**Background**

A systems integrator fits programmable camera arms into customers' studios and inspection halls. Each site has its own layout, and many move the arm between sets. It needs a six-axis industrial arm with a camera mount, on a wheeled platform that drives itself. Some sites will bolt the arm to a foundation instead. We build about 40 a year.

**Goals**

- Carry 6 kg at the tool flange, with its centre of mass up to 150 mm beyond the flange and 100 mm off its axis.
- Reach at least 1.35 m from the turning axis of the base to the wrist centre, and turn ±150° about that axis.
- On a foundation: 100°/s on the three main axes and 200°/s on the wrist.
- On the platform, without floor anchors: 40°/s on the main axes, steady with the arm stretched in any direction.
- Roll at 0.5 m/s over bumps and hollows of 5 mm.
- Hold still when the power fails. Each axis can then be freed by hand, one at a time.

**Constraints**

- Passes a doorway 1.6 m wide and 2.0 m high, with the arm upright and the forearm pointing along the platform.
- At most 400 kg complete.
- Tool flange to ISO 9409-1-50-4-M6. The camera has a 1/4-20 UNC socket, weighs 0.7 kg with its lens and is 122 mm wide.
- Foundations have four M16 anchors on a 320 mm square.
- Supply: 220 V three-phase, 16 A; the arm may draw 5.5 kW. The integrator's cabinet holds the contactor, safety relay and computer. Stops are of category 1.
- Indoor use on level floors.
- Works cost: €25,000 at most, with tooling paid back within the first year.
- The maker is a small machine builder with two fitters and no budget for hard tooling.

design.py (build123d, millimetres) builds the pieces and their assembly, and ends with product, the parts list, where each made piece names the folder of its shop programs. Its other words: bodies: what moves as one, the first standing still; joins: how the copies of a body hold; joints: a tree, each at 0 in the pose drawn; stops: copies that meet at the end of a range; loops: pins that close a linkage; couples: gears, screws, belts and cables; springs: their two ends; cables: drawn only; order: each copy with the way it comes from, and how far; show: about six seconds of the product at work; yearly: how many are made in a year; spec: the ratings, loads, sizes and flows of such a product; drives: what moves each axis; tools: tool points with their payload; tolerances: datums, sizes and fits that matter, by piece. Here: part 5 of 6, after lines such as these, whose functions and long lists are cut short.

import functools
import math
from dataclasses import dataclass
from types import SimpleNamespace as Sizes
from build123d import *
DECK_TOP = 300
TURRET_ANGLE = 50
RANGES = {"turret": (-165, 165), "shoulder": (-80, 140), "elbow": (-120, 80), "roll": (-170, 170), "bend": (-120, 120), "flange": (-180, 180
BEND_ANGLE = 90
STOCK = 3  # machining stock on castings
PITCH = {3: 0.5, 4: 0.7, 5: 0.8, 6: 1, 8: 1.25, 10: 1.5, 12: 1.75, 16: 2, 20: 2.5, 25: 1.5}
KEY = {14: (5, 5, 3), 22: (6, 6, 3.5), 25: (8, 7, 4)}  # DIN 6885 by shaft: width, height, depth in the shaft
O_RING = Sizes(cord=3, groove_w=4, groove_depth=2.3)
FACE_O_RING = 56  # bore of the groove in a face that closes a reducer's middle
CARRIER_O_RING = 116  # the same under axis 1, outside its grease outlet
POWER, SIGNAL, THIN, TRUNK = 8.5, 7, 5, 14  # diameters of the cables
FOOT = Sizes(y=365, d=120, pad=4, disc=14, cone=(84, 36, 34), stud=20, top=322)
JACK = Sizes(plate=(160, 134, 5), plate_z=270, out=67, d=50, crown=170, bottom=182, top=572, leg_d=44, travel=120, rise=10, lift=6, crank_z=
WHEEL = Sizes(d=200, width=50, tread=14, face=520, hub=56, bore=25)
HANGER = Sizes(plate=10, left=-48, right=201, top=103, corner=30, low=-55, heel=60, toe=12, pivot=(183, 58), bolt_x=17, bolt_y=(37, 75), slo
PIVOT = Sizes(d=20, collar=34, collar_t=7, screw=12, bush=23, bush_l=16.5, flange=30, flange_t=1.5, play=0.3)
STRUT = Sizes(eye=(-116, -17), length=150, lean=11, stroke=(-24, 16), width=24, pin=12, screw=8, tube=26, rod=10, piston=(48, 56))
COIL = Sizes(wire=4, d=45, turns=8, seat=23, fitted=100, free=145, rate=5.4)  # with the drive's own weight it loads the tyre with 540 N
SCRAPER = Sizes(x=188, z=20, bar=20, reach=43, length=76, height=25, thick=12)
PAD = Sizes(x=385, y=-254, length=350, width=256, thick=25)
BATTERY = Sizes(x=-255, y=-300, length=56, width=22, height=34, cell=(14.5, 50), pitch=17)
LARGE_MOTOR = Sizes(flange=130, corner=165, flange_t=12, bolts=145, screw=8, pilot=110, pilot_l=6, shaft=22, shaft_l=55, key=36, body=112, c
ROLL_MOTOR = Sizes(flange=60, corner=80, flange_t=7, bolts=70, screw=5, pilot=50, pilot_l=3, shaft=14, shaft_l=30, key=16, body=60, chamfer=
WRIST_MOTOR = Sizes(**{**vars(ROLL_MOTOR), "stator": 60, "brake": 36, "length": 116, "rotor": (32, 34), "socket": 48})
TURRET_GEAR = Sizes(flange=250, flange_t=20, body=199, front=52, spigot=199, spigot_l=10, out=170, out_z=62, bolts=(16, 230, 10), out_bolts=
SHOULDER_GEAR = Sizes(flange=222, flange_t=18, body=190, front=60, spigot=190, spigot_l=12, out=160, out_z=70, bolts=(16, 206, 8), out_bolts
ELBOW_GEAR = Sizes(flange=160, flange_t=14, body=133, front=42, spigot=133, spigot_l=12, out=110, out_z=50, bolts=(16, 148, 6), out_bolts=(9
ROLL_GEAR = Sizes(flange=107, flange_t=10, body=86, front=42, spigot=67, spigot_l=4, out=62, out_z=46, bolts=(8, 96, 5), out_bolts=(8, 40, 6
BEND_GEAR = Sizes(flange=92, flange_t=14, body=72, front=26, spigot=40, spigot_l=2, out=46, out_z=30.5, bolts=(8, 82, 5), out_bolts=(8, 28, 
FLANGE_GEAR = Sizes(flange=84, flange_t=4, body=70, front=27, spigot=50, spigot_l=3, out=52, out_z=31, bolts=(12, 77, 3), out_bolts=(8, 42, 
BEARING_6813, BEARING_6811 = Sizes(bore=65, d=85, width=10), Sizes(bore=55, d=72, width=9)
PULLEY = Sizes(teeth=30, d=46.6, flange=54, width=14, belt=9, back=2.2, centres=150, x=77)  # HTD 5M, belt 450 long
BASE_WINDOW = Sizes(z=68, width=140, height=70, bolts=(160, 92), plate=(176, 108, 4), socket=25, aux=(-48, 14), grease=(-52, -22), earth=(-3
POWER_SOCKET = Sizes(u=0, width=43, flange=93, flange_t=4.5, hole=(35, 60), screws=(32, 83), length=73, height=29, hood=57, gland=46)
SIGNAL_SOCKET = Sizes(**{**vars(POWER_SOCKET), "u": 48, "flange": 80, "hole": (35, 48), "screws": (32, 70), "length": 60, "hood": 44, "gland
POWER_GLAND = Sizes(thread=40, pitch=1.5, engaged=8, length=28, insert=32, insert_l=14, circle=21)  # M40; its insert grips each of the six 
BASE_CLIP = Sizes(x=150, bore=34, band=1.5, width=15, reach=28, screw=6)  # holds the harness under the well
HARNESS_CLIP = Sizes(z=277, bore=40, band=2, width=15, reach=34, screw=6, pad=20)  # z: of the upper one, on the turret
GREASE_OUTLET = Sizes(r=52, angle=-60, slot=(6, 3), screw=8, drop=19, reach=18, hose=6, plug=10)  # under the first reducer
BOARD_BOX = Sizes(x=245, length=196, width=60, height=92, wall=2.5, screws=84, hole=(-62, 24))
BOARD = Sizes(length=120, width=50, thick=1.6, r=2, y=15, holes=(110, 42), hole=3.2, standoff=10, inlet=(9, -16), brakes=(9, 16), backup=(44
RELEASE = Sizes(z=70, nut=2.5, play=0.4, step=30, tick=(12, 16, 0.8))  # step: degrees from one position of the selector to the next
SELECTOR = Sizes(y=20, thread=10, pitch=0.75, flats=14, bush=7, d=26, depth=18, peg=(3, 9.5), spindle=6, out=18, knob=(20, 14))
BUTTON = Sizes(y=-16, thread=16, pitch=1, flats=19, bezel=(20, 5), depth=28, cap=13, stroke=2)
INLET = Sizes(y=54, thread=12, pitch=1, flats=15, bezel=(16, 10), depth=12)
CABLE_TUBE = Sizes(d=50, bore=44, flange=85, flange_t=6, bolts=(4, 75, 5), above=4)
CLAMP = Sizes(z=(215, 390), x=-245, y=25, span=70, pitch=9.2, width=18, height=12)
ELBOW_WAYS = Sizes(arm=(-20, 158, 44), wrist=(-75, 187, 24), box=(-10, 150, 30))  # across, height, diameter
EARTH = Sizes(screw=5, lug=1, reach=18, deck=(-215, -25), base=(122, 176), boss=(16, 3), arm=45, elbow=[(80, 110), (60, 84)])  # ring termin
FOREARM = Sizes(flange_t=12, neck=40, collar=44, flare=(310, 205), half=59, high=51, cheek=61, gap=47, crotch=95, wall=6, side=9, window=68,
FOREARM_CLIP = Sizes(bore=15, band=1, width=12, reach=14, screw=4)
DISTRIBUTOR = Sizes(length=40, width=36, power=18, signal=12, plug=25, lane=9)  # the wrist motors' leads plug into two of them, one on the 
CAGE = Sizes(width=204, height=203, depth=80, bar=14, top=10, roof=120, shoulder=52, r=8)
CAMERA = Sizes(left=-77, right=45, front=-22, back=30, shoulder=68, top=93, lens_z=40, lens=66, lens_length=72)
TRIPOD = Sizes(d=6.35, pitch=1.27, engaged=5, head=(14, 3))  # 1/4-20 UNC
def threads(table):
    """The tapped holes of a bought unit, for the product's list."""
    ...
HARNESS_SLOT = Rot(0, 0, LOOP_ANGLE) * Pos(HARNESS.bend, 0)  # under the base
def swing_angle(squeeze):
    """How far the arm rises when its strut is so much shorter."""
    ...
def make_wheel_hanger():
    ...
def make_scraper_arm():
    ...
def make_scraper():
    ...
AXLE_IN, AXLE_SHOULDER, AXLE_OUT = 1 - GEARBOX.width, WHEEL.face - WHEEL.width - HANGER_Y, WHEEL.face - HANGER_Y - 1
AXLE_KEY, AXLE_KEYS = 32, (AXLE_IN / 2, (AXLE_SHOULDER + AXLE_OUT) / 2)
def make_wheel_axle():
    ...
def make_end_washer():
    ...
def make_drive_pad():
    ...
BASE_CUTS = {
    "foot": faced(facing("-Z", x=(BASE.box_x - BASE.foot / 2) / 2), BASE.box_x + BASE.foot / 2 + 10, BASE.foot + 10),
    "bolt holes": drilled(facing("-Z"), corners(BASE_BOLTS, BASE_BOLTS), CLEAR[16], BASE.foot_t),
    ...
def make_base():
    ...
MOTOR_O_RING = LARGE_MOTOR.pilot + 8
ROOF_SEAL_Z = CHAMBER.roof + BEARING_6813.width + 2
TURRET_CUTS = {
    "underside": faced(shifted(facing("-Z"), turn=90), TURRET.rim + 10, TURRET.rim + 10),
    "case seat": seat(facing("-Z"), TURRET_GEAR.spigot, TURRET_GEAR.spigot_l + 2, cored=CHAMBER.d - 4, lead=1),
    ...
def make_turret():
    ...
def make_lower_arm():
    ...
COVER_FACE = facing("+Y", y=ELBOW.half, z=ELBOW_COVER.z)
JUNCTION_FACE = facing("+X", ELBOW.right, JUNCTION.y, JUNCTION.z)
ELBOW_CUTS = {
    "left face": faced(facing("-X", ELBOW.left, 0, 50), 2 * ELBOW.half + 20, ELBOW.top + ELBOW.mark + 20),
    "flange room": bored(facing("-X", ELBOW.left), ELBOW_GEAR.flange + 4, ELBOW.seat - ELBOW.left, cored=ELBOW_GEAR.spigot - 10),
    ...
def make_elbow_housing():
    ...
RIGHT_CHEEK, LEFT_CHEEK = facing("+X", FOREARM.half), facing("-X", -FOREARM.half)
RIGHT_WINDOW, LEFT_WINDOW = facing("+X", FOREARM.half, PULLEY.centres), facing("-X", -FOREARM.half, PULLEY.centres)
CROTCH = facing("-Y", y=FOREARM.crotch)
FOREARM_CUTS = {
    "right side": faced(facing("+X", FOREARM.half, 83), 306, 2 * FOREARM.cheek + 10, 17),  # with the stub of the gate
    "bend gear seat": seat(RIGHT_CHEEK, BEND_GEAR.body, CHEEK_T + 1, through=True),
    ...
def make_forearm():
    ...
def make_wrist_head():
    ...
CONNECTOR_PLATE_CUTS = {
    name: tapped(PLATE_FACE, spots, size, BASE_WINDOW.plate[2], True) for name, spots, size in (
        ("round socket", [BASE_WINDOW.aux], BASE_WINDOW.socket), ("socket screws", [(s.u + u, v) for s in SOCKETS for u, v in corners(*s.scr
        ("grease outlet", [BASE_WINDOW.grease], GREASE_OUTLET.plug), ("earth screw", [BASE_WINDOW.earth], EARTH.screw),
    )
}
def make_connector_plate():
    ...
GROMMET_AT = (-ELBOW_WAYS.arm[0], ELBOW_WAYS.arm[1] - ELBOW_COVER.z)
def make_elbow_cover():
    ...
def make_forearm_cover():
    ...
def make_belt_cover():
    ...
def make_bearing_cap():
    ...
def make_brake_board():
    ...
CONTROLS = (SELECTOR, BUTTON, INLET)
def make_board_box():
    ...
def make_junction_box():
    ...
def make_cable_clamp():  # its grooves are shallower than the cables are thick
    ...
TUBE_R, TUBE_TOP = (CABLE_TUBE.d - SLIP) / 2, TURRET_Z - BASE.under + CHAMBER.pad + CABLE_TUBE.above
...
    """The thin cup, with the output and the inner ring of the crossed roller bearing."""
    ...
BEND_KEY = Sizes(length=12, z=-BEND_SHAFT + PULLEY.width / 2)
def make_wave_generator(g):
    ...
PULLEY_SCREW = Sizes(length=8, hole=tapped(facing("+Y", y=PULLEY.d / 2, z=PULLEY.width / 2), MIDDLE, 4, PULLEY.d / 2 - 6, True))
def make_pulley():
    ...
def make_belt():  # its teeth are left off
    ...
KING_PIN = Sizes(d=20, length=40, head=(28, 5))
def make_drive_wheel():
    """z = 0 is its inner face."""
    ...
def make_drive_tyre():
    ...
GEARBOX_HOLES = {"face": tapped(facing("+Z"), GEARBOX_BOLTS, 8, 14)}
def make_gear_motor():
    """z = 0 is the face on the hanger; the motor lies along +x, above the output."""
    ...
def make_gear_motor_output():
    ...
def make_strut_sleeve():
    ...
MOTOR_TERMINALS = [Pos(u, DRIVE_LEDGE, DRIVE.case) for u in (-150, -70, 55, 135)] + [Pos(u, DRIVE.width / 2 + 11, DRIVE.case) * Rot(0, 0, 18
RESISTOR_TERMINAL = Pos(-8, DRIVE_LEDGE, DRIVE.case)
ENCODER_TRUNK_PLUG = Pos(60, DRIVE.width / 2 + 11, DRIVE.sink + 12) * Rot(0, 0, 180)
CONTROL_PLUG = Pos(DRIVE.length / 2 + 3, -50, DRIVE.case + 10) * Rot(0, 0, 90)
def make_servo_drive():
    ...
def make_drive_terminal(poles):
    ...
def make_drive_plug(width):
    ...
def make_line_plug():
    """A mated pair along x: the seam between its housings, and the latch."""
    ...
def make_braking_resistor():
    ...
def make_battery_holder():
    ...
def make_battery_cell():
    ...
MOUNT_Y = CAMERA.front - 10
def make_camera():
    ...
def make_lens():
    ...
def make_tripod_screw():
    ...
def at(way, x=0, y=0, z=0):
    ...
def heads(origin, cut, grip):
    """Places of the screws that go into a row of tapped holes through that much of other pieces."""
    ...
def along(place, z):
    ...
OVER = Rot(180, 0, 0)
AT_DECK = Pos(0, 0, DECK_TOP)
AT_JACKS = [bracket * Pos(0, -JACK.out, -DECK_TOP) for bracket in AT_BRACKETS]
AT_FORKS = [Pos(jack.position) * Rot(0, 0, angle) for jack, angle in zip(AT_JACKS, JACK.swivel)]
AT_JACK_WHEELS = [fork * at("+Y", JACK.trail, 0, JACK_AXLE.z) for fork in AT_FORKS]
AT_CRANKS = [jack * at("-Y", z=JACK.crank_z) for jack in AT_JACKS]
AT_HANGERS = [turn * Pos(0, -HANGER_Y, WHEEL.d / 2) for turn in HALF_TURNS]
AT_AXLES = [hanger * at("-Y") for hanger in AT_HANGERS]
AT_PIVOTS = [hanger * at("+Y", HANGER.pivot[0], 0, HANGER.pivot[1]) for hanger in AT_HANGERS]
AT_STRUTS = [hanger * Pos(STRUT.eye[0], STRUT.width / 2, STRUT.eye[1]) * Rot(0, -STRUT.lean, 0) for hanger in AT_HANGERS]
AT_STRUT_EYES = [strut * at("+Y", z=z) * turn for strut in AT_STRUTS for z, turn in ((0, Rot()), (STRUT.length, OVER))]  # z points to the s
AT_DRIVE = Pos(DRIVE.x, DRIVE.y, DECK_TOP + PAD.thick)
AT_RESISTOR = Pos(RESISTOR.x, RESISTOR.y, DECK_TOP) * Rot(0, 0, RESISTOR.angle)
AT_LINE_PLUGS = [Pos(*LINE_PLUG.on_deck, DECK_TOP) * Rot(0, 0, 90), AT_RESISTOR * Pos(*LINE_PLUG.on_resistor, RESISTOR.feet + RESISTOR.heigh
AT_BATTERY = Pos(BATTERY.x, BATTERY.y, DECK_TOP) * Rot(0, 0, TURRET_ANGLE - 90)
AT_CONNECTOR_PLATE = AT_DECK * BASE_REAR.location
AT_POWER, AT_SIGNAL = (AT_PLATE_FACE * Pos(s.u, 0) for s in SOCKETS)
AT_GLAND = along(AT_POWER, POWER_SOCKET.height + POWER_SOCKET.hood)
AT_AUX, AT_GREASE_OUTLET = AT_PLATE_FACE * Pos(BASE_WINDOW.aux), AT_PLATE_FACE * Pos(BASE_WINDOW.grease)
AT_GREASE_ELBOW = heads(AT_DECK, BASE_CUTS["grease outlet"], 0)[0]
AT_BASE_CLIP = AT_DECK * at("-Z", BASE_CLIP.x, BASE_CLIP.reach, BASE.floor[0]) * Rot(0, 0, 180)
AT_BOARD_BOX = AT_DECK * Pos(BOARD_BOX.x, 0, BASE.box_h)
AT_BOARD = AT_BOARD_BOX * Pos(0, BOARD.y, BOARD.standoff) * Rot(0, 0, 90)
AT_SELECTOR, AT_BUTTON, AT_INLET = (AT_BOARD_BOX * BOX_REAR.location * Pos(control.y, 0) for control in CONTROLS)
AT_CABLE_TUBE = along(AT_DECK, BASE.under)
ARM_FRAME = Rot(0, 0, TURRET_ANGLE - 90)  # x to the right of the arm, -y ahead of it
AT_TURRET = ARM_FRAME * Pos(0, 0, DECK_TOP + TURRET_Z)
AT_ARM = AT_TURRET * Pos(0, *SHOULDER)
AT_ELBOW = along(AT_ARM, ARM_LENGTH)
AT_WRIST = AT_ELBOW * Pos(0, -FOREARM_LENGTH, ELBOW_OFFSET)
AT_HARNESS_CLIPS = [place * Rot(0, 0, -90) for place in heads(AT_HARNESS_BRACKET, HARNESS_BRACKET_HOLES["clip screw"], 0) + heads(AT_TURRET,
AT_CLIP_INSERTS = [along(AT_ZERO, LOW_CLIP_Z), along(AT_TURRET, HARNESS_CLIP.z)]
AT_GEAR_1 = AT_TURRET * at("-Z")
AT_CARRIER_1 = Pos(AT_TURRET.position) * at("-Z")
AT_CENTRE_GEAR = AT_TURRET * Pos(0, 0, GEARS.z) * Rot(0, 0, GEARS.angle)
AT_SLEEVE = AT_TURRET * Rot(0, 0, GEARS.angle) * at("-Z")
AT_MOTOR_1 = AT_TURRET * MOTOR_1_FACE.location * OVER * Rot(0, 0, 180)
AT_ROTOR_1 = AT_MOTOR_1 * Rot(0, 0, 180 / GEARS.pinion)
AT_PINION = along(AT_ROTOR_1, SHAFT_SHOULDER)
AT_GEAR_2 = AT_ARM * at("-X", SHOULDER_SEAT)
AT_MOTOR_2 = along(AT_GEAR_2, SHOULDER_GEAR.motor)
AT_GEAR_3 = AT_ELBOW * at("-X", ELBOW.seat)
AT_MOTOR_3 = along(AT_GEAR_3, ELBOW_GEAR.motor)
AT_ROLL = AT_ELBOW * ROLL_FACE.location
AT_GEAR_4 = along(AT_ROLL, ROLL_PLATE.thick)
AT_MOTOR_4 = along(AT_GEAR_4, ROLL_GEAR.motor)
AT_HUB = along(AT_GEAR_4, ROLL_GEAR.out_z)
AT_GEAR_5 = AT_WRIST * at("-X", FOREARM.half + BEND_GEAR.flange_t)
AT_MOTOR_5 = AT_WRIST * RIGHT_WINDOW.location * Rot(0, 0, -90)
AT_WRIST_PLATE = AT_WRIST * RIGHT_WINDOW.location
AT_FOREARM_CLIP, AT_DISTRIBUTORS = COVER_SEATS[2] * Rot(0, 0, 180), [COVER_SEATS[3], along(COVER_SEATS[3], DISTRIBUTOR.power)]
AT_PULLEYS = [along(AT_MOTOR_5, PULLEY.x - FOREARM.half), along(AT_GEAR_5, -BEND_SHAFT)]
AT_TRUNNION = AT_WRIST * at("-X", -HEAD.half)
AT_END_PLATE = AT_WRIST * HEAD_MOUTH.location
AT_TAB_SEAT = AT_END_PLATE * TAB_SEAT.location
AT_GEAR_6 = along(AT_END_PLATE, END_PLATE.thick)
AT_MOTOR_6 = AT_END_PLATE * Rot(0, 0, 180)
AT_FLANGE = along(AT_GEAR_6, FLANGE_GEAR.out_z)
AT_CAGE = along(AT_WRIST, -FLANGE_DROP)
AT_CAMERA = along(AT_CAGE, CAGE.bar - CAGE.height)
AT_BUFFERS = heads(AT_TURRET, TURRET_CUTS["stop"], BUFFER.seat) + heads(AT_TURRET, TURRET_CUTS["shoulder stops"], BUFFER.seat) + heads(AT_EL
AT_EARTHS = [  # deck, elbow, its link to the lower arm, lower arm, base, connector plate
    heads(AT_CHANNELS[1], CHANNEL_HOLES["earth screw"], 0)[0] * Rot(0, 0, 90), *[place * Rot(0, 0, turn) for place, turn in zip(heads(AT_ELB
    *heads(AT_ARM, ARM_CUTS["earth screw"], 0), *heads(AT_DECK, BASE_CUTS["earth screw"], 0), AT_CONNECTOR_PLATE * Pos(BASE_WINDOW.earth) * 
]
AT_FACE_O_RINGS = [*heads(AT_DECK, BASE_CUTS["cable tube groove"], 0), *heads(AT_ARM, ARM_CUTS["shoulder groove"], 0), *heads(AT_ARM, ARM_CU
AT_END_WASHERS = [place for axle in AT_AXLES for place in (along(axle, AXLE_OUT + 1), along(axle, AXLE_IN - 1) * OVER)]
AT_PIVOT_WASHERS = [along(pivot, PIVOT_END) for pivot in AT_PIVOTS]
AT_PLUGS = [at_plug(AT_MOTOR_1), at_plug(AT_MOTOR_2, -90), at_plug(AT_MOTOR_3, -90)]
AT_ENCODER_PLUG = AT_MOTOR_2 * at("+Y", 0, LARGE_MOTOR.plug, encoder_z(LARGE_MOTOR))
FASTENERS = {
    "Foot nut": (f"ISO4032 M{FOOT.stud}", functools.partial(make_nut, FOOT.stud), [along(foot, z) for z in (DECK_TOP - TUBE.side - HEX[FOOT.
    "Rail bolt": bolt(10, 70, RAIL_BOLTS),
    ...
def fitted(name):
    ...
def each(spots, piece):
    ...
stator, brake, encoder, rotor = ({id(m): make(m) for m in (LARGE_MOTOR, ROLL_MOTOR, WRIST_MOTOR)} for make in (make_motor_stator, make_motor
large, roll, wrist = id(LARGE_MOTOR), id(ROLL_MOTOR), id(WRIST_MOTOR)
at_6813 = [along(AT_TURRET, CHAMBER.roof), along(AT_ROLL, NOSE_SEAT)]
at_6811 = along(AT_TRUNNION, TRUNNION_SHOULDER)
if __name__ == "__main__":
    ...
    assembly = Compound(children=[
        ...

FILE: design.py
        *each(AT_STRUT_EYES, make_strut_sleeve()),  # Strut sleeve
        *each(AT_AXLES, make_wheel_hanger()),  # Wheel hanger
        *each([hanger * Pos(SCRAPER.x - 6, -HANGER.plate - SCRAPER.reach / 2, SCRAPER.z) * Rot(0, 0, 90) for hanger in AT_HANGERS], make_scraper_arm()),  # Scraper arm
        *each([hanger * Pos(SCRAPER.x - 26, -HANGER.plate - SCRAPER.reach - SCRAPER.thick / 2, SCRAPER.z) for hanger in AT_HANGERS], make_scraper()),  # Scraper
        *each(AT_AXLES, make_gear_motor()),  # Wheel gear motor

        *each(AT_AXLES, make_gear_motor_output()),  # Wheel gear motor output
        *each(AT_AXLES, make_wheel_axle()),  # Wheel axle
        *each([along(axle, z) for axle in AT_AXLES for z in AXLE_KEYS], make_key(WHEEL.bore, AXLE_KEY)),  # Axle key
        *each([along(axle, AXLE_SHOULDER) for axle in AT_AXLES], make_drive_wheel()),  # Drive wheel
        *each([along(axle, AXLE_SHOULDER) for axle in AT_AXLES], make_drive_tyre()),  # Drive tyre
        *each([*AT_END_WASHERS, along(AT_PINION, PINION.length), *AT_PIVOT_WASHERS], make_end_washer()),  # End washer
        Pos(PAD.x, PAD.y, DECK_TOP) * make_drive_pad(),  # Drive pad-1
        AT_DRIVE * make_servo_drive(),  # Servo drive-1
        *each([AT_DRIVE * place for place in MOTOR_TERMINALS], make_drive_terminal(4)),  # Drive terminal
        AT_DRIVE * RESISTOR_TERMINAL * make_drive_terminal(2),  # Resistor terminal-1
        AT_DRIVE * ENCODER_TRUNK_PLUG * make_drive_plug(54),  # Drive encoder plug-1
        AT_DRIVE * CONTROL_PLUG * make_drive_plug(40),  # Drive control plug-1
        AT_RESISTOR * make_braking_resistor(),  # Braking resistor-1
        *each(AT_LINE_PLUGS, make_line_plug()),  # Line plug
        AT_BATTERY * make_battery_holder(),  # Battery holder-1
        *each([AT_BATTERY * Pos(k * BATTERY.pitch, 0, BATTERY.height - 14) for k in (-1, 0, 1)], make_battery_cell()),  # Battery cell
        AT_DECK * make_base(),  # Base-1
        AT_CABLE_TUBE * make_cable_tube(),  # Cable tube-1
        AT_CONNECTOR_PLATE * make_connector_plate(),  # Connector plate-1
        AT_AUX * make_base_connector(),  # Base connector-1
        AT_POWER * make_panel_socket(POWER_SOCKET),  # Power socket-1
        AT_POWER * make_hood(POWER_SOCKET),  # Power hood-1
        AT_GLAND * make_power_gland(),  # Power gland-1
        AT_GLAND * make_gland_insert(),  # Power gland insert-1
        AT_SIGNAL * make_panel_socket(SIGNAL_SOCKET),  # Signal socket-1
        AT_SIGNAL * make_hood(SIGNAL_SOCKET),  # Signal hood-1
        AT_BASE_CLIP * make_clip(BASE_CLIP),  # Base clip-1
        *each(AT_HARNESS_CLIPS, make_clip(HARNESS_CLIP)),  # Harness clip
        *each(AT_CLIP_INSERTS, make_clip_insert()),  # Harness clip insert
        AT_GREASE_ELBOW * make_grease_elbow(),  # Grease elbow-1
        AT_GREASE_OUTLET * make_grease_outlet(),  # Grease outlet-1
        *each(heads(AT_DECK, BASE_CUTS["standoffs"], 0), make_standoff()),  # Standoff
        AT_BOARD * make_brake_board(),  # Brake board-1
        AT_BOARD_BOX * make_board_box(),  # Board box-1
        AT_SELECTOR * make_selector(),  # Axis selector-1
        AT_SELECTOR * make_selector_spindle(),  # Axis selector spindle-1
        AT_SELECTOR * make_selector_knob(),  # Selector knob-1
        AT_SELECTOR * make_panel_nut(SELECTOR),  # Selector nut-1
        AT_BUTTON * make_button(),  # Release button-1
        AT_BUTTON * make_button_cap(),  # Release button cap-1
        along(AT_BUTTON, -BOARD_BOX.wall) * OVER * make_panel_nut(BUTTON),  # Button nut-1
        AT_INLET * make_battery_inlet(),  # Release inlet-1
        along(AT_INLET, -BOARD_BOX.wall) * OVER * make_panel_nut(INLET),  # Inlet nut-1
        AT_TURRET * make_turret(),  # Turret-1
        AT_GEAR_1 * make_cycloidal_case(TURRET_GEAR),  # Turret reducer case-1
        AT_CARRIER_1 * make_cycloidal_carrier(TURRET_GEAR),  # Turret reducer carrier-1
        AT_SLEEVE * make_cycloidal_input(TURRET_GEAR),  # Turret reducer sleeve-1
        along(AT_GEAR_1, -TURRET_GEAR.spigot_l / 2) * make_o_ring(o_ring_bore(TURRET_GEAR)),  # Turret O ring-1
        AT_CENTRE_GEAR * make_centre_gear(),  # Centre gear-1
        *each(at_6813, make_bearing_ring(BEARING_6813, True)),  # Bearing 6813 outer ring
        *each(at_6813, make_bearing_ring(BEARING_6813, False)),  # Bearing 6813 inner ring
        along(AT_TURRET, ROOF_SEAL_Z) * make_shaft_seal(),  # Shaft seal-1
        AT_PINION * make_pinion(),  # Pinion-1
        *each([AT_MOTOR_1, AT_MOTOR_2, AT_MOTOR_3], stator[large]),  # Main motor stator
        *each([AT_MOTOR_1, AT_MOTOR_2, AT_MOTOR_3], brake[large]),  # Main motor brake
        *each([AT_MOTOR_1, AT_MOTOR_2, AT_MOTOR_3], encoder[large]),  # Main motor encoder
        *each([AT_ROTOR_1, AT_MOTOR_2, AT_MOTOR_3], rotor[large]),  # Main motor rotor
        *each([along(motor, key_z(LARGE_MOTOR)) for motor in (AT_ROTOR_1, AT_MOTOR_2, AT_MOTOR_3)], make_key(LARGE_MOTOR.shaft, LARGE_MOTOR.key)),  # Main motor key
        *each([along(motor, O_RING.groove_depth / 2) for motor in (AT_MOTOR_1, AT_MOTOR_2, AT_MOTOR_3)], make_o_ring(MOTOR_O_RING + 1)),  # Motor O ring
        *each(AT_PLUGS[::2], make_flat_plug()),  # Flat power plug
        AT_PLUGS[1] * make_tall_plug(),  # Tall power plug-1
        AT_ENCODER_PLUG * make_encoder_plug(),  # Encoder plug-1
        *each(AT_BUFFERS, make_buffer()),  # Stop buffer
        *each(AT_BUFFERS, make_buffer_sleeve()),  # Stop buffer sleeve
        AT_GEAR_2 * make_cycloidal_case(SHOULDER_GEAR),  # Shoulder reducer case-1
        AT_GEAR_2 * make_cycloidal_carrier(SHOULDER_GEAR),  # Shoulder reducer carrier-1
        AT_GEAR_2 * make_cycloidal_input(SHOULDER_GEAR),  # Shoulder reducer input gear-1
        along(AT_GEAR_2, -SHOULDER_GEAR.spigot_l / 2) * make_o_ring(o_ring_bore(SHOULDER_GEAR)),  # Shoulder O ring-1
        AT_ARM * make_lower_arm(),  # Lower arm-1
        *each([AT_ARM * at("-X", CLAMP.x, CLAMP.y, z) for z in CLAMP.z], make_cable_clamp()),  # Cable clamp
        AT_ELBOW * make_elbow_housing(),  # Elbow housing-1
        AT_GEAR_3 * make_cycloidal_case(ELBOW_GEAR),  # Elbow reducer case-1
        AT_GEAR_3 * make_cycloidal_carrier(ELBOW_GEAR),  # Elbow reducer carrier-1
        AT_GEAR_3 * make_cycloidal_input(ELBOW_GEAR),  # Elbow reducer input gear-1
        along(AT_GEAR_3, -ELBOW_GEAR.spigot_l / 2) * make_o_ring(o_ring_bore(ELBOW_GEAR)),  # Elbow O ring-1
        AT_ELBOW * COVER_FACE.location * make_elbow_cover(),  # Elbow cover-1
        AT_ELBOW * COVER_FACE.location * Pos(*GROMMET_AT) * make_grommet(),  # Grommet-1
        AT_ELBOW * JUNCTION_FACE.location * make_junction_box(),  # Junction box-1
        AT_MOTOR_4 * stator[roll],  # Roll motor stator-1
        AT_MOTOR_4 * brake[roll],  # Roll motor brake-1
        AT_MOTOR_4 * encoder[roll],  # Roll motor encoder-1
        AT_MOTOR_4 * rotor[roll],  # Roll motor rotor-1
        *each([along(motor, key_z(ROLL_MOTOR)) for motor in (AT_MOTOR_4, AT_MOTOR_5, AT_MOTOR_6)], make_key(ROLL_MOTOR.shaft, ROLL_MOTOR.key)),  # Small motor key
        AT_ROLL * make_roll_motor_plate(),  # Roll motor plate-1
        AT_GEAR_4 * make_wave_housing(ROLL_GEAR),  # Roll circular spline-1
        AT_GEAR_4 * make_flexspline(ROLL_GEAR),  # Roll flexspline-1
        AT_GEAR_4 * make_wave_generator(ROLL_GEAR),  # Roll wave generator-1
        AT_ROLL * make_roll_housing(),  # Roll housing-1
        AT_HUB * make_roll_hub(),  # Roll hub-1
        AT_WRIST * make_forearm(),  # Forearm-1
        AT_WRIST * LEFT_WINDOW.location * make_forearm_cover(),  # Forearm cover-1
        AT_WRIST * CROTCH.location * make_blanking_plug(),  # Blanking plug-1
        AT_FOREARM_CLIP * make_clip(FOREARM_CLIP),  # Forearm clip-1
        AT_DISTRIBUTORS[0] * make_distributor(DISTRIBUTOR.power),  # Power distributor-1
        AT_DISTRIBUTORS[1] * make_distributor(DISTRIBUTOR.signal),  # Signal distributor-1
        AT_WRIST_PLATE * make_wrist_motor_plate(),  # Wrist motor plate-1
        *each([AT_MOTOR_5, AT_MOTOR_6], stator[wrist]),  # Wrist motor stator
        *each([AT_MOTOR_5, AT_MOTOR_6], brake[wrist]),  # Wrist motor brake
        *each([AT_MOTOR_5, AT_MOTOR_6], encoder[wrist]),  # Wrist motor encoder
        *each([AT_MOTOR_5, AT_MOTOR_6], rotor[wrist]),  # Wrist motor rotor
        *each(AT_PULLEYS, make_pulley()),  # Pulley
        AT_WRIST * at("+X", PULLEY.x + PULLEY.width / 2, PULLEY.centres / 2) * make_belt(),  # Belt-1
        AT_WRIST * RIGHT_CHEEK.location * make_belt_cover(),  # Belt cover-1
        along(AT_GEAR_5, BEND_KEY.z) * make_key(WRIST_MOTOR.shaft, BEND_KEY.length),  # Bend gear key-1
        AT_GEAR_5 * make_wave_housing(BEND_GEAR),  # Bend circular spline-1
        AT_GEAR_5 * make_flexspline(BEND_GEAR),  # Bend flexspline-1
        AT_GEAR_5 * make_wave_generator(BEND_GEAR),  # Bend wave generator-1
        AT_WRIST * make_wrist_head(),  # Wrist head-1
        AT_TRUNNION * make_trunnion(),  # Trunnion-1
        at_6811 * make_bearing_ring(BEARING_6811, True),  # Bearing 6811 outer ring-1
        at_6811 * make_bearing_ring(BEARING_6811, False),  # Bearing 6811 inner ring-1
        AT_WRIST * LEFT_CHEEK.location * make_bearing_cap(),  # Bearing cap-1
        AT_END_PLATE * make_end_plate(),  # End plate-1
        AT_TAB_SEAT * Pos(-TAB_SCREW, 0) * make_zero_tab(),  # Zero tab-1
        AT_GEAR_6 * make_wave_housing(FLANGE_GEAR),  # Flange circular spline-1
        AT_GEAR_6 * make_flexspline(FLANGE_GEAR),  # Flange flexspline-1
        AT_GEAR_6 * Rot(0, 0, 180) * make_wave_generator(FLANGE_GEAR),  # Flange wave generator-1
        AT_FLANGE * make_tool_flange(),  # Tool flange-1
        AT_CAGE * make_cage(),  # Camera cage-1
        AT_CAMERA * make_camera(),  # Camera-1
        AT_CAMERA * at("-Y", 0, MOUNT_Y, CAMERA.lens_z) * make_lens(),  # Lens-1
        AT_CAGE * at("-Z", z=-CAGE.height) * make_tripod_screw(),  # Tripod screw-1
        *each([along(place, -O_RING.groove_depth / 2) for place in AT_FACE_O_RINGS], make_o_ring(FACE_O_RING + 1)),  # Face O ring
        heads(AT_DECK, BASE_CUTS["carrier groove"], -O_RING.groove_depth / 2)[0] * make_o_ring(CARRIER_O_RING + 1),  # Carrier O ring-1
        heads(AT_DECK, BASE_CUTS["board box pad"], 0)[0] * make_bush(*BUSHES["Base bush"]),  # Base bush-1
        AT_DECK * HARNESS_SLOT * make_bush(*BUSHES["Deck bush"]),  # Deck bush-1
        *each([along(AT_CABLE_TUBE, TUBE_TOP), along(AT_CABLE_TUBE, -CABLE_TUBE.flange_t) * OVER], make_bush(*BUSHES["Tube bush"])),  # Tube bush
        heads(AT_TURRET, TURRET_CUTS["cable way"], 0)[0] * make_bush(*BUSHES["Turret bush"]),  # Turret bush-1
        along(AT_TRUNNION, TRUNNION_END) * make_bush(*BUSHES["Trunnion bush"]),  # Trunnion bush-1
        heads(AT_ELBOW, ELBOW_CUTS["wrist cable way"], 0)[0] * make_bush(*BUSHES["Elbow bush"]),  # Elbow bush-1
        heads(AT_WRIST, FOREARM_CUTS["cable way"], -STOCK)[0] * make_bush(*BUSHES["Forearm bush"]),  # Forearm bush-1
        *each(AT_EARTHS, make_ring_terminal()),  # Ring terminal
        *fitted("Foot nut"),  # Foot nut
        *fitted("Rail bolt"),  # Rail bolt
        *fitted("Rail nut"),  # Rail nut
        *fitted("Plate bolt"),  # Plate bolt
        *fitted("Plate nut"),  # Plate nut
        *fitted("Jack bolt"),  # Jack bolt
        *fitted("Jack nut"),  # Jack nut
        *fitted("Hanger washer"),  # Hanger washer
        *fitted("Hanger bolt"),  # Hanger bolt
        *fitted("Pivot bolt"),  # Pivot bolt
        *fitted("Pivot screw"),  # Pivot screw
        *fitted("Strut screw"),  # Strut screw
        *fitted("Gear motor screw"),  # Gear motor screw
        *fitted("Axle screw"),  # Axle screw
        *fitted("Base washer"),  # Base washer
        *fitted("Base bolt"),  # Base bolt
        *fitted("Base nut"),  # Base nut
        *fitted("Connector plate screw"),  # Connector plate screw
        *fitted("Socket screw"),  # Socket screw
        *fitted("Base clip screw"),  # Base clip screw
        *fitted("Harness clip screw"),  # Harness clip screw
        *fitted("Board screw"),  # Board screw
        *fitted("Board box screw"),  # Board box screw
        *fitted("Cable tube screw"),  # Cable tube screw
        *fitted("Turret carrier screw"),  # Turret carrier screw
        *fitted("Turret case screw"),  # Turret case screw
        *fitted("Centre gear screw"),  # Centre gear screw
        *fitted("Pinion screw, thread lock"),  # Pinion screw, thread lock
        *fitted("Turret motor screw"),  # Turret motor screw
        *fitted("Buffer screw"),  # Buffer screw
        *fitted("Shoulder case screw"),  # Shoulder case screw
        *fitted("Draw bolt"),  # Draw bolt
        *fitted("Wave generator screw"),  # Wave generator screw
        *fitted("Shoulder motor screw"),  # Shoulder motor screw
        *fitted("Shoulder carrier washer"),  # Shoulder carrier washer
        *fitted("Shoulder carrier screw"),  # Shoulder carrier screw
        *fitted("Grease plug"),  # Grease plug
        *fitted("Drain plug"),  # Drain plug
        *fitted("Clamp screw"),  # Clamp screw
        *fitted("Elbow carrier washer"),  # Elbow carrier washer
        *fitted("Elbow carrier screw"),  # Elbow carrier screw
        *fitted("Elbow case screw"),  # Elbow case screw
        *fitted("Elbow motor screw"),  # Elbow motor screw
        *fitted("Elbow cover screw"),  # Elbow cover screw
        *fitted("Junction box screw"),  # Junction box screw
        *fitted("Roll motor screw"),  # Roll motor screw
        *fitted("Roll gear screw"),  # Roll gear screw
        *fitted("Roll housing screw"),  # Roll housing screw
        *fitted("Roll hub screw"),  # Roll hub screw
        *fitted("Roll hub plug"),  # Roll hub plug
        *fitted("Forearm dowel"),  # Forearm dowel
        *fitted("Forearm screw"),  # Forearm screw
        *fitted("Forearm cover screw"),  # Forearm cover screw
        *fitted("Forearm clip screw"),  # Forearm clip screw
        *fitted("Distributor screw"),  # Distributor screw
        *fitted("Bend motor screw"),  # Bend motor screw
        *fitted("Motor plate washer"),  # Motor plate washer
        *fitted("Motor plate screw"),  # Motor plate screw
        *fitted("Pulley screw"),  # Pulley screw
        *fitted("Belt cover screw"),  # Belt cover screw
        *fitted("Bend gear screw"),  # Bend gear screw
        *fitted("Head screw"),  # Head screw
        *fitted("Head dowel"),  # Head dowel
        *fitted("Trunnion screw"),  # Trunnion screw
        *fitted("Bearing cap screw"),  # Bearing cap screw
        *fitted("End plate dowel"),  # End plate dowel
        *fitted("End plate screw"),  # End plate screw
        *fitted("End plate plug"),  # End plate plug
        *fitted("Zero tab screw"),  # Zero tab screw
        *fitted("Flange motor screw"),  # Flange motor screw
        *fitted("Flange gear screw"),  # Flange gear screw
        *fitted("Tool flange screw"),  # Tool flange screw
        *fitted("Tool pin"),  # Tool pin
        *fitted("Cage washer"),  # Cage washer
        *fitted("Cage screw"),  # Cage screw
        *fitted("Earth screw"),  # Earth screw
    ])


# ================================================================ the product
def point(place, x=0, y=0, z=0):
    return [round(v, 3) for v in (place * Pos(x, y, z)).position]


def way(place, x=0, y=0, z=1):
    return [round(v, 6) for v in (place * Pos(x, y, z)).position - place.position]


def copies(name, *numbers):
    """Those copies of a piece; all of a fastener's if none is named."""
    return [f"{name}-{k}" for k in numbers or range(1, len(FASTENERS[name][2]) + 1)]


def all_of(*names):
    return [copy for name in names for copy in (copies(name) if name in FASTENERS else [f"{name}-1"])]


def made(material, finish, **more):
    return {"material": material, "finish": finish, **more}


def unit(name, **parts):
    """The parts of one bought unit: piece = (grams, finish, more)."""
    return {piece.replace("_", " "): {"bought": name, "grams": grams, "finish": finish, **dict(*more)} for piece, (grams, finish, *more) in parts.items()}


def thread(male, d, pitch, start, end):
    return {"male": male, "d": d, "pitch": pitch, "from": list(start), "to": list(end)}


def servo(name, m, grams, piece):
    plug = {"threads": [thread(True, PLUG_THREAD.d, PLUG_THREAD.pitch, (0, m.plug, -m.socket), (0, m.plug + PLUG_THREAD.length, -m.socket))]} if m is LARGE_MOTOR else {}
    shaft = {"threads": threads(motor_shaft_holes(m))}
    return unit(name, **{f"{piece} stator": (grams[0], BLACK, plug), f"{piece} rotor": (grams[1], "steel", shaft), f"{piece} brake": (grams[2], BLACK), f"{piece} encoder": (grams[3], "black plastic")})


def reducer(name, g, **parts):
    """Fixed part, output and input."""
    (case, a), (out, b), (drive, c) = parts.items()
    return unit(name, **{case: (a, "steel"), out: (b, "steel", {"threads": threads(output_holes(g))}), drive: (c, "steel", {"threads": threads(SLEEVE_HOLES)} if g is TURRET_GEAR else {})})


BLACK, DECK_PAINT, BASE_PAINT, CAST = "#1b1c1f paint", "#5b5d60 paint", "#3f2d29 paint", "#918f8a aluminium"
S235, A356, BAR_ALLOY, SHEET_ALLOY = "mild steel S235", "aluminium A356", "aluminium 6061-T6", "aluminium 5052-H32"
MADE = {
    **{name: made(S235, DECK_PAINT) for name in ("Side rail", "End rail", "Centre rail", "Cross channel", "Deck plate", "Centre plate", "Harness bracket", "Wheel hanger", "Scraper arm", "Scraper")},
    **{name: made(S235, "#3a3a3c paint") for name in ("Jack bracket", "Gusset")},
    **{name: made(S235, "zinc steel") for name in ("Rail sleeve", "Foot sleeve")},
    **{name: made(BAR_ALLOY, "aluminium") for name in ("Pivot block", "Strut block")},
    "Pivot pin": made("steel C45", "blackened steel"),
    "Wheel axle": made("steel C45", "blackened steel"),
    "End washer": made(S235, "zinc steel"),
    "Drive pad": made("foam", "white foam"),
    "Base": made("cast iron", BASE_PAINT),
    "Connector plate": made(S235, BASE_PAINT, threads=threads(CONNECTOR_PLATE_CUTS)),
    "Board box": made("PA12", "#4a3b37 plastic"),
    "Brake board": made("FR4", "green"),
    "Cable tube": made("steel C45", "steel"),
    **{name: made("case-hardening steel 16MnCr5", "steel") for name in ("Centre gear", "Pinion")},
    **{name: made(A356, CAST) for name in ("Turret", "Lower arm", "Elbow housing", "Forearm", "Wrist head")},
    **{name: made(BAR_ALLOY, "aluminium") for name in ("Roll motor plate", "Roll housing", "Roll hub", "Wrist motor plate", "End plate", "Zero tab")},
    **{name: made(SHEET_ALLOY, "aluminium") for name in ("Elbow cover", "Forearm cover")},
    "Bearing cap": made(S235, "blackened steel"),
    "Cable clamp": made("PA12", "black plastic"),
    "Belt cover": made("PA12", "black plastic"),
    "Junction box": made("PA12", "#96796a plastic"),
    "Trunnion": made("steel C45", "steel"),
    "Tool flange": made("stainless steel 303", "stainless steel"),
    "Camera cage": made("PA12", "#eee5c4 plastic"),
}
RUBBER = {"finish": "black rubber", "material": "rubber NBR"}
plug_thread = {"threads": [thread(False, PLUG_THREAD.d, PLUG_THREAD.pitch, (0, 0, 0), (0, 0, PLUG_THREAD.length + 1))]}
SERVO = "AC servo motor {} kW, 220 V, {} N m rated up to {} rpm, {} N m peak, 3000 rpm at most, {} flange, with shaft seal, 24 V holding brake {} N m and 17-bit multi-turn absolute encoder"
MAIN_SERVO = SERVO.format(1.5, 7.2, 2000, 21.5, 130, 12) + ", rated for safe position, with its keyed plug"
HOOD_TOP = POWER_SOCKET.height + POWER_SOCKET.hood


def screw_thread(male, size, start, end):
    return {"threads": [thread(male, size.thread, size.pitch, (0, 0, start), (0, 0, end))]}


BOUGHT = {
    **{name: {"bought": standard} for name, (standard, _, _) in FASTENERS.items()},
    **{name: {"bought": FASTENERS[name][0], "finish": "blackened steel"} for name in ("Jack bolt", "Rail bolt", "Plate bolt", "Base bolt", "Base washer")},
    **unit("levelling foot 120 x M20", Levelling_foot=(1400, "chrome", {"threads": [thread(True, FOOT.stud, PITCH[FOOT.stud], (0, 0, FOOT.cone[2] + 12), (0, 0, FOOT.top))]}), Foot_pad=(50, "black rubber", {"material": "rubber"})),
    **unit("trailer jack with self-locking lead screw and caster wheel, 450 kg", Jack_body=(2300, "zinc steel"), Jack_leg=(900, "zinc steel"), Jack_fork=(800, "zinc steel"), Jack_wheel=(600, "#26282b plastic"), Jack_crank=(170, "zinc steel"), Jack_grip=(50, "#45474a plastic")),
    **unit("worm gear motor, 400 W servo with its driver and encoder, size 050, 50:1, hollow output 25", Wheel_gear_motor=(5200, "#26282b paint", {"threads": threads(GEARBOX_HOLES)}), Wheel_gear_motor_output=(800, "steel")),
    **unit("drive wheel 200 x 50, polyurethane on cast iron, keyed bore 25", Drive_wheel=(3200, "#35373a paint"), Drive_tyre=(500, "#b3202f plastic")),

    **unit(
        f"spring strut {STRUT.length} between its eyes, stroke {STRUT.stroke[1] - STRUT.stroke[0]}, coil {COIL.rate} N/mm, free length {COIL.free}",
        Strut_body=(260, "blackened steel"), Strut_rod=(150, "chrome"), Strut_spring=(100, "#202124 paint", {"material": "spring steel"}), Strut_sleeve=(12, "zinc steel"),
    ),
    **unit(f"flanged plain bush {PIVOT.d} x {PIVOT.bush} x {PIVOT.bush_l}, PTFE on bronze", Pivot_bush=(16, "bronze")),
    **unit(
        "six-axis servo drive, 220 V three-phase, 5.5 kW, with a 24 V control inlet, brake outputs, safe torque off, safe stop 1, safely limited speed and safely limited position",
        Servo_drive=(7500, "#cfd2d2 paint"), Drive_terminal=(20, "#2f7a45 plastic"), Resistor_terminal=(10, "#cfd2d2 plastic"), Drive_encoder_plug=(40, "#8d9094 plastic"), Drive_control_plug=(30, "#8d9094 plastic"),
    ),
    **unit("keyed and latched wire-to-wire connector pair, 15 poles 9 A, with cable clamps", Line_plug=(20, "#f0f0ec plastic")),
    **unit("braking resistor 40 ohm 600 W in an aluminium case", Braking_resistor=(900, "aluminium")),
    **unit("encoder backup battery pack 3.6 V, three sleeved ER14505 cells with leads, fuse and diodes in a holder", Battery_holder=(25, "black plastic"), Battery_cell=(19, "#35c06c plastic")),
    **unit("heavy-duty connector size 10 B, 18 poles and earth, 16 A 500 V, panel socket and plug with M40 entry", Power_socket=(190, "#2c2e31 paint"), Power_hood=(240, "#2c2e31 paint", screw_thread(False, POWER_GLAND, HOOD_TOP, HOOD_TOP - POWER_GLAND.engaged - 2))),
    **unit(f"cable gland M40 x 1.5 with a multiple sealing insert for 6 x {POWER}", Power_gland=(50, "black plastic", screw_thread(True, POWER_GLAND, 0, -POWER_GLAND.engaged)), Power_gland_insert=(9, "black rubber", {"material": "rubber NBR"})),
    **unit("rotary switch, one pole, 12 positions with detents, 2 A 24 V DC", Axis_selector=(14, "black plastic", screw_thread(True, SELECTOR, -BOARD_BOX.wall, SELECTOR.bush - BOARD_BOX.wall)), Axis_selector_spindle=(2, "black plastic")),
    **unit(f"push-on pointer knob {SELECTOR.knob[0]} for a flatted spindle of {SELECTOR.spindle}", Selector_knob=(3, "black plastic")),
    **unit("guarded push button 16 mm with spring return, two normally open contacts, 3 A 24 V DC", Release_button=(12, "black plastic", screw_thread(True, BUTTON, 0, -14)), Release_button_cap=(2, "#e0b520 plastic")),
    **unit("keyed panel socket M12, 2 poles 4 A, with screw cap, for a 24 V battery", Release_inlet=(12, "chrome", screw_thread(True, INLET, 0, -INLET.depth))),
    **{f"{name} nut": {"bought": f"panel nut M{c.thread} x {c.pitch}", "finish": "brass", "material": "brass", **screw_thread(False, c, 0, RELEASE.nut)} for name, c in zip(("Selector", "Button", "Inlet"), CONTROLS)},
    **unit("heavy-duty connector size 6 B, 24 poles and screen, 10 A 250 V, panel socket with plug", Signal_socket=(150, "#2c2e31 paint"), Signal_hood=(180, "#2c2e31 paint")),
    **unit("h-distributor for two servo motors with brakes, 6 A 400 V, with three keyed plugs", Power_distributor=(70, "#a08e7c plastic")),
    **unit("h-distributor for two encoders, with three keyed plugs", Signal_distributor=(35, "#a08e7c plastic")),
    **{name: {"bought": f"cushioned P-clip DIN 3016, {size.bore} x {size.width}", "finish": "zinc steel", "grams": grams} for name, size, grams in (("Base clip", BASE_CLIP, 20), ("Harness clip", HARNESS_CLIP, 25), ("Forearm clip", FOREARM_CLIP, 7))},
    "Harness clip insert": {"bought": f"slit rubber multi-hole cable insert {HARNESS_CLIP.bore} x {HARNESS_CLIP.width} for {len(TUBE_LANES)} cables", "grams": 15, **RUBBER},
    **unit("push-in swivel elbow M8 for 6 mm hose", Grease_elbow=(18, "brass", {"threads": [thread(True, GREASE_OUTLET.screw, PITCH[GREASE_OUTLET.screw], (0, 0, 0), (0, 0, -FITTING_THREAD))]})),
    **unit("push-in bulkhead fitting M10 for 6 mm hose, with screw cap", Grease_outlet=(20, "brass", {"threads": [thread(True, GREASE_OUTLET.plug, PITCH[GREASE_OUTLET.plug], (0, 0, 0), (0, 0, -SOCKET_LENGTH.inside))]})),
    **unit("keyed circular connector M25, 14 poles 7.5 A 60 V, panel socket with plug", Base_connector=(150, "#3b3d40 paint", {"threads": [thread(True, BASE_WINDOW.socket, PITCH[BASE_WINDOW.socket], (0, 0, 0), (0, 0, -SOCKET_LENGTH.inside))]})),
    **unit("hexagon standoff M3 x 10, male and female", Standoff=(2, "brass", {"threads": [thread(True, 3, PITCH[3], (0, 0, 0), (0, 0, -STANDOFF_THREAD)), thread(False, 3, PITCH[3], (0, 0, BOARD.standoff), (0, 0, BOARD.standoff - STANDOFF_THREAD - 1))]})),
    **servo(MAIN_SERVO, LARGE_MOTOR, (5200, 1900, 1000, 200), "Main motor"), **unit(MAIN_SERVO, Encoder_plug=(20, "black plastic")),
    **servo(SERVO.format(0.4, 1.27, 3000, 3.8, 60, 1.5) + ", with keyed plugs", ROLL_MOTOR, (950, 350, 350, 70), "Roll motor"),
    **servo(SERVO.format(0.2, 0.64, 3000, 1.9, 60, 1.5) + ", with flying leads and keyed plugs", WRIST_MOTOR, (650, 250, 350, 70), "Wrist motor"),
    **unit("keyed motor power plug, low right angle, 6 poles 25 A", Flat_power_plug=(60, "black plastic", plug_thread)),
    **unit("keyed motor power plug, tall right angle, 6 poles 25 A", Tall_power_plug=(140, "#2a2c2e paint", plug_thread)),
    **reducer("hollow cycloidal reducer size 100C, 36.75:1, with main bearings, flanged input sleeve and output 9 x M12 on 142", TURRET_GEAR, Turret_reducer_case=8000, Turret_reducer_carrier=10300, Turret_reducer_sleeve=1200),
    **reducer("cycloidal reducer size 80E, 153:1, with main bearings, input gear and output 10 x M12 on 116", SHOULDER_GEAR, Shoulder_reducer_case=5200, Shoulder_reducer_carrier=7400, Shoulder_reducer_input_gear=500),
    **reducer("cycloidal reducer size 42N, 126:1, with main bearings, input gear and output 9 x M10 on 84", ELBOW_GEAR, Elbow_reducer_case=2400, Elbow_reducer_carrier=3400, Elbow_reducer_input_gear=500),
    **reducer("strain wave gear unit size 25, 80:1, with crossed roller bearing", ROLL_GEAR, Roll_circular_spline=800, Roll_flexspline=500, Roll_wave_generator=200),
    **reducer("strain wave gear unit size 20, 80:1, with crossed roller bearing and input shaft", BEND_GEAR, Bend_circular_spline=600, Bend_flexspline=280, Bend_wave_generator=140),
    **reducer("strain wave gear unit size 17, 50:1, with crossed roller bearing", FLANGE_GEAR, Flange_circular_spline=330, Flange_flexspline=240, Flange_wave_generator=110),
    **unit("sealed ball bearing 6813-2RS, 65 x 85 x 10", Bearing_6813_outer_ring=(75, "steel"), Bearing_6813_inner_ring=(55, "steel")),
    **unit("sealed ball bearing 6811-2RS, 55 x 72 x 9", Bearing_6811_outer_ring=(48, "steel"), Bearing_6811_inner_ring=(35, "steel")),
    **unit("rubber buffer 30 x 22, bonded to a steel sleeve", Stop_buffer=(8, "black rubber", {"material": "rubber"}), Stop_buffer_sleeve=(50, "steel")),
    **unit("timing pulley HTD 5M, 30 teeth, keyed bore 14", Pulley=(55, "black anodised aluminium", {"threads": threads({"set screw": PULLEY_SCREW.hole})})),
    **unit("toothed belt HTD 450-5M-9, 5 mm pitch", Belt=(15, "black rubber", {"material": "rubber"})),
    **unit("camera EOS 250D with its own 7.2 V battery and its 18-55 lens", Camera=(450, "#1d1e21 plastic", {"threads": [thread(False, TRIPOD.d, TRIPOD.pitch, (0, 0, 0), (0, 0, TRIPOD.engaged + 1.5))]}), Lens=(215, "#141517 plastic")),
    **unit("tripod screw 1/4-20 UNC", Tripod_screw=(7, "steel", {"threads": [thread(True, TRIPOD.d, TRIPOD.pitch, (0, 0, 0), (0, 0, -CAGE.bar - TRIPOD.engaged))]})),
    **{name: {"bought": f"{'slit rubber cable entry' if lanes else 'rubber cable bush'} for a hole {length} x {width}, {depth} long", **RUBBER} for name, (length, width, depth, lanes) in BUSHES.items()},
    "Blanking plug": {"bought": f"rubber blanking plug for a hole of {FOREARM.access}", **RUBBER},
    "Ring terminal": {"bought": f"crimp ring terminal M{EARTH.screw} for 6 mm2, toothed", "finish": "zinc steel", "material": "copper"},
    "Grommet": {"bought": f"slit rubber grommet {ELBOW_WAYS.arm[2]} for six cables", "grams": 14, **RUBBER},
    "Shaft seal": {"bought": "radial shaft seal 50 x 65 x 8 NBR", "grams": 15, **RUBBER},
    **{f"{name} O ring": {"bought": f"ORING {bore}x{O_RING.cord}", **RUBBER} for name, bore in (("Turret", o_ring_bore(TURRET_GEAR)), ("Shoulder", o_ring_bore(SHOULDER_GEAR)), ("Elbow", o_ring_bore(ELBOW_GEAR)), ("Motor", MOTOR_O_RING + 1), ("Face", FACE_O_RING + 1), ("Carrier", CARRIER_O_RING + 1))},
    **{name: {"bought": f"parallel key DIN 6885 A {KEY[shaft][0]} x {KEY[shaft][1]} x {length}", "finish": "steel", "material": "steel C45"} for name, shaft, length in (
        ("Axle key", WHEEL.bore, AXLE_KEY), ("Main motor key", LARGE_MOTOR.shaft, LARGE_MOTOR.key), ("Small motor key", ROLL_MOTOR.shaft, ROLL_MOTOR.key), ("Bend gear key", WRIST_MOTOR.shaft, BEND_KEY.length))},
}


def motor_case(piece, k):
    return [f"{piece} {part}-{k}" for part in ("stator", "brake", "encoder")]


def buffers(*numbers):
    return copies("Stop buffer", *numbers) + copies("Stop buffer sleeve", *numbers)


def earths(*numbers):
    return copies("Ring terminal", *numbers) + copies("Earth screw", *numbers)


def swing_arm(k):
    own = [f"{name}-{k}" for name in ("Wheel hanger", "Scraper arm", "Scraper", "Wheel gear motor", "Pivot pin", "Pivot bolt", "Pivot screw")]
    return own + copies("Gear motor screw", *range(4 * k - 3, 4 * k + 1)) + [f"End washer-{5 + k}", f"Strut sleeve-{2 * k - 1}", f"Strut screw-{2 * k - 1}"]


JACKS, SIDES = range(1, 5), (1, 2)
BODIES = {
    "platform": [],
    "turret": all_of("Turret", "Turret reducer case", "Turret O ring", "Turret case screw", "Bearing 6813 outer ring", "Shaft seal", "Turret bush", "Turret motor screw", "Flat power plug", "Tall power plug", "Encoder plug", "Shoulder reducer case", "Shoulder O ring", "Shoulder case screw", "Shoulder motor screw")
    + motor_case("Main motor", 1) + motor_case("Main motor", 2) + copies("Motor O ring", 1, 2) + buffers(1, 2, 3) + copies("Buffer screw", 1, 2, 3) + copies("Drain plug", 1, 2, 3)
    + ["Harness clip-2", "Harness clip insert-2", "Harness clip screw-2"],
    "centre gear": all_of("Centre gear", "Turret reducer sleeve", "Centre gear screw", "Bearing 6813 inner ring"),
    "turret rotor": all_of("Main motor rotor", "Main motor key", "Pinion", "Pinion screw, thread lock") + ["End washer-5"],
    "lower arm": all_of("Lower arm", "Shoulder reducer carrier", "Shoulder carrier washer", "Shoulder carrier screw", "Elbow reducer carrier", "Elbow carrier washer", "Elbow carrier screw", "Grease plug", "Clamp screw")
    + copies("Cable clamp", 1, 2) + copies("Face O ring", 2, 3) + earths(4),
    "shoulder rotor": ["Main motor rotor-2", "Main motor key-2", "Shoulder reducer input gear-1", "Draw bolt-1"],
    "elbow": all_of("Elbow housing", "Elbow reducer case", "Elbow O ring", "Elbow case screw", "Elbow motor screw", "Elbow cover", "Grommet", "Elbow bush", "Elbow cover screw", "Junction box", "Junction box screw", "Roll motor plate", "Roll motor screw", "Roll circular spline", "Roll gear screw", "Roll housing", "Roll housing screw")
    + motor_case("Main motor", 3) + motor_case("Roll motor", 1) + ["Motor O ring-3", "Flat power plug-2", "Bearing 6813 outer ring-2", "Drain plug-4"] + earths(2, 3) + buffers(4, 5) + copies("Buffer screw", 4, 5),
    "elbow rotor": ["Main motor rotor-3", "Main motor key-3", "Elbow reducer input gear-1", "Draw bolt-2"],
    "forearm": all_of("Forearm", "Forearm bush", "Roll flexspline", "Roll hub", "Roll hub screw", "Roll hub plug", "Forearm dowel", "Forearm screw", "Forearm cover", "Forearm cover screw", "Wrist motor plate", "Bend motor screw", "Motor plate washer", "Motor plate screw", "Belt", "Belt cover", "Belt cover screw", "Bend circular spline", "Bend gear screw", "Bearing 6811 outer ring", "Bearing cap", "Bearing cap screw")
    + all_of("Blanking plug", "Forearm clip", "Forearm clip screw", "Power distributor", "Signal distributor", "Distributor screw") + motor_case("Wrist motor", 1) + ["Bearing 6813 inner ring-2"],
    "roll rotor": ["Roll motor rotor-1", "Small motor key-1", "Roll wave generator-1", "Wave generator screw-1"],
    "head": all_of("Wrist head", "Bend flexspline", "Head screw", "Head dowel", "Trunnion", "Trunnion bush", "Trunnion screw", "Bearing 6811 inner ring", "End plate", "End plate dowel", "End plate screw", "End plate plug", "Zero tab", "Zero tab screw", "Flange motor screw", "Flange circular spline", "Flange gear screw") + motor_case("Wrist motor", 2),
    "bend input": ["Bend wave generator-1", "Bend gear key-1", "Pulley-2", "Pulley screw-2"],
    "bend rotor": ["Wrist motor rotor-1", "Small motor key-2", "Pulley-1", "Pulley screw-1"],
    "flange": all_of("Tool flange", "Flange flexspline", "Tool flange screw", "Tool pin", "Camera cage", "Cage washer", "Cage screw", "Camera", "Lens", "Tripod screw"),
    "flange rotor": ["Wrist motor rotor-2", "Small motor key-3", "Flange wave generator-1", "Wave generator screw-2"],
    "selector": all_of("Axis selector spindle", "Selector knob"),
    "release button": all_of("Release button cap"),
    **{f"swing arm {k}": swing_arm(k) for k in SIDES},
    **{f"strut rod {k}": [f"Strut rod-{k}"] for k in SIDES},
    **{f"strut body {k}": [f"Strut body-{k}", f"Strut spring-{k}"] for k in SIDES},
    **{f"drive wheel {k}": [f"{name}-{k}" for name in ("Wheel gear motor output", "Wheel axle", "Drive wheel", "Drive tyre")] + [f"{name}-{n}" for name in ("Axle key", "End washer", "Axle screw") for n in (2 * k - 1, 2 * k)] for k in SIDES},
    **{f"jack leg {k}": [f"Jack leg-{k}"] for k in JACKS},
    **{f"jack fork {k}": [f"Jack fork-{k}"] for k in JACKS},
    **{f"jack wheel {k}": [f"Jack wheel-{k}"] for k in JACKS},
    **{f"jack crank {k}": [f"Jack crank-{k}", f"Jack grip-{k}"] for k in JACKS},
}


def hinge(name, on, moves, place, axis=(0, 0, 1), posed=0, **more):
    limits = {"range": [end - posed for end in RANGES[name]]} if name in RANGES else {}
    return {"name": name, "type": "hinge", "on": on, "moves": moves, "at": point(place), "axis": way(place, *axis), **limits, **more}


RIGHT, LEFT, AHEAD, BEHIND, ABOVE, BELOW = (way(ARM_FRAME, *v) for v in ((1, 0, 0), (-1, 0, 0), (0, -1, 0), (0, 1, 0), (0, 0, 1), (0, 0, -1)))
SWING, JACK_RANGE = [round(swing_angle(end), 2) for end in STRUT.stroke], [-JACK.rise, JACK.travel - JACK.rise]
# The ranges are the arm's own. The drive's safety functions, which read the encoders and don't depend on the controller, are the end limits of axes 1 to 3:
#   safely limited position trips at each end of a range; on this platform at 100 degrees forward of the shoulder, since the arm would meet the jacks from 104 on, ahead of its buffer;
#   safely limited speed holds an axis to 10 degrees a second within 20 degrees of those ends, and everywhere while it has no zero. It stops from that in 1 degree, or brings 1.5 J to a buffer
# The controller keeps forearm and camera off the platform
# While the arm works the jacks stay down beside the feet, as outriggers. For rolling they are cranked 6 further: the feet come clear, and the sprung wheels stay down with 450 N each
# The platform bears 1100 N m with its casters swung inward, just over half of which the stretched arm takes, and its feet's studs 250 N m of the turret's reaction. On it, anchored or not, safely limited speed holds axes 1 to 3
# to 45 degrees a second, and they ramp at 60 degrees a second squared, in stops too: 95 N m at the turret. The drives' full figures are for the base bolted to a foundation, with a pit for the harness bracket
# A jack's lead screw holds its leg; the fork under it swivels freely
JOINTS = [
    hinge("turret", "platform", "turret", AT_TURRET, posed=TURRET_ANGLE),
    hinge("shoulder", "turret", "lower arm", along(AT_GEAR_2, SHOULDER_GEAR.flange_t), (0, 0, -1)),
    hinge("elbow", "lower arm", "elbow", along(AT_GEAR_3, ELBOW_GEAR.flange_t), (0, 0, -1)),
    hinge("roll", "elbow", "forearm", AT_HUB),
    hinge("bend", "forearm", "head", AT_WRIST, (1, 0, 0), posed=BEND_ANGLE),
    hinge("flange", "head", "flange", AT_FLANGE),
    hinge("centre gear", "turret", "centre gear", AT_CENTRE_GEAR),
    hinge("turret rotor", "turret", "turret rotor", AT_MOTOR_1, (0, 0, -1)),
    hinge("shoulder rotor", "turret", "shoulder rotor", AT_MOTOR_2, (0, 0, -1)),
    hinge("elbow rotor", "elbow", "elbow rotor", AT_MOTOR_3, (0, 0, -1)),
    hinge("roll rotor", "elbow", "roll rotor", AT_MOTOR_4),
    hinge("bend input", "forearm", "bend input", AT_GEAR_5, (0, 0, -1)),
    hinge("bend rotor", "forearm", "bend rotor", AT_MOTOR_5),
    hinge("flange rotor", "head", "flange rotor", AT_MOTOR_6),
    hinge("selector", "platform", "selector", AT_SELECTOR, (0, 0, -1), holds_by=["Axis selector spindle-1", "Axis selector-1"]),
    {"name": "release button", "type": "slide", "on": "platform", "moves": "release button", "at": point(AT_BUTTON), "axis": way(AT_BUTTON, 0, 0, -1), "range": [0, BUTTON.stroke], "holds_by": "hand"},
    *[hinge(f"swing arm {k}", "platform", f"swing arm {k}", AT_PIVOTS[k - 1], range=SWING) for k in SIDES],
    *[hinge(f"strut eye {k}", "platform", f"strut rod {k}", AT_STRUT_EYES[2 * k - 1]) for k in SIDES],
    *[{"name": f"strut {k}", "type": "slide", "on": f"strut rod {k}", "moves": f"strut body {k}", "at": point(AT_STRUTS[k - 1], z=STRUT.piston[1]), "axis": way(AT_STRUTS[k - 1]), "range": list(STRUT.stroke)} for k in SIDES],
    *[hinge(f"drive wheel {k}", f"swing arm {k}", f"drive wheel {k}", AT_AXLES[k - 1], after={f"jack {n}": JACK.lift for n in JACKS}) for k in SIDES],
    *[{"name": f"jack {k}", "type": "slide", "on": "platform", "moves": f"jack leg {k}", "at": point(AT_JACKS[k - 1], z=DECK_TOP), "axis": BELOW, "range": JACK_RANGE, "holds_by": [f"Jack leg-{k}", f"Jack body-{k}"]} for k in JACKS],
    *[hinge(f"jack crank {k}", "platform", f"jack crank {k}", AT_CRANKS[k - 1], holds_by=[f"Jack crank-{k}", f"Jack body-{k}"]) for k in JACKS],
    *[hinge(f"jack fork {k}", f"jack leg {k}", f"jack fork {k}", along(AT_FORKS[k - 1], JACK.crown + KING_PIN.length / 2)) for k in JACKS],
    *[hinge(f"jack wheel {k}", f"jack fork {k}", f"jack wheel {k}", AT_JACK_WHEELS[k - 1]) for k in JACKS],
]


def geared(follows, drive, ratio, first, second):
    return {"follows": follows, "drive": drive, "ratio": ratio, "between": [f"{first}-1", f"{second}-1"], "unit": True}
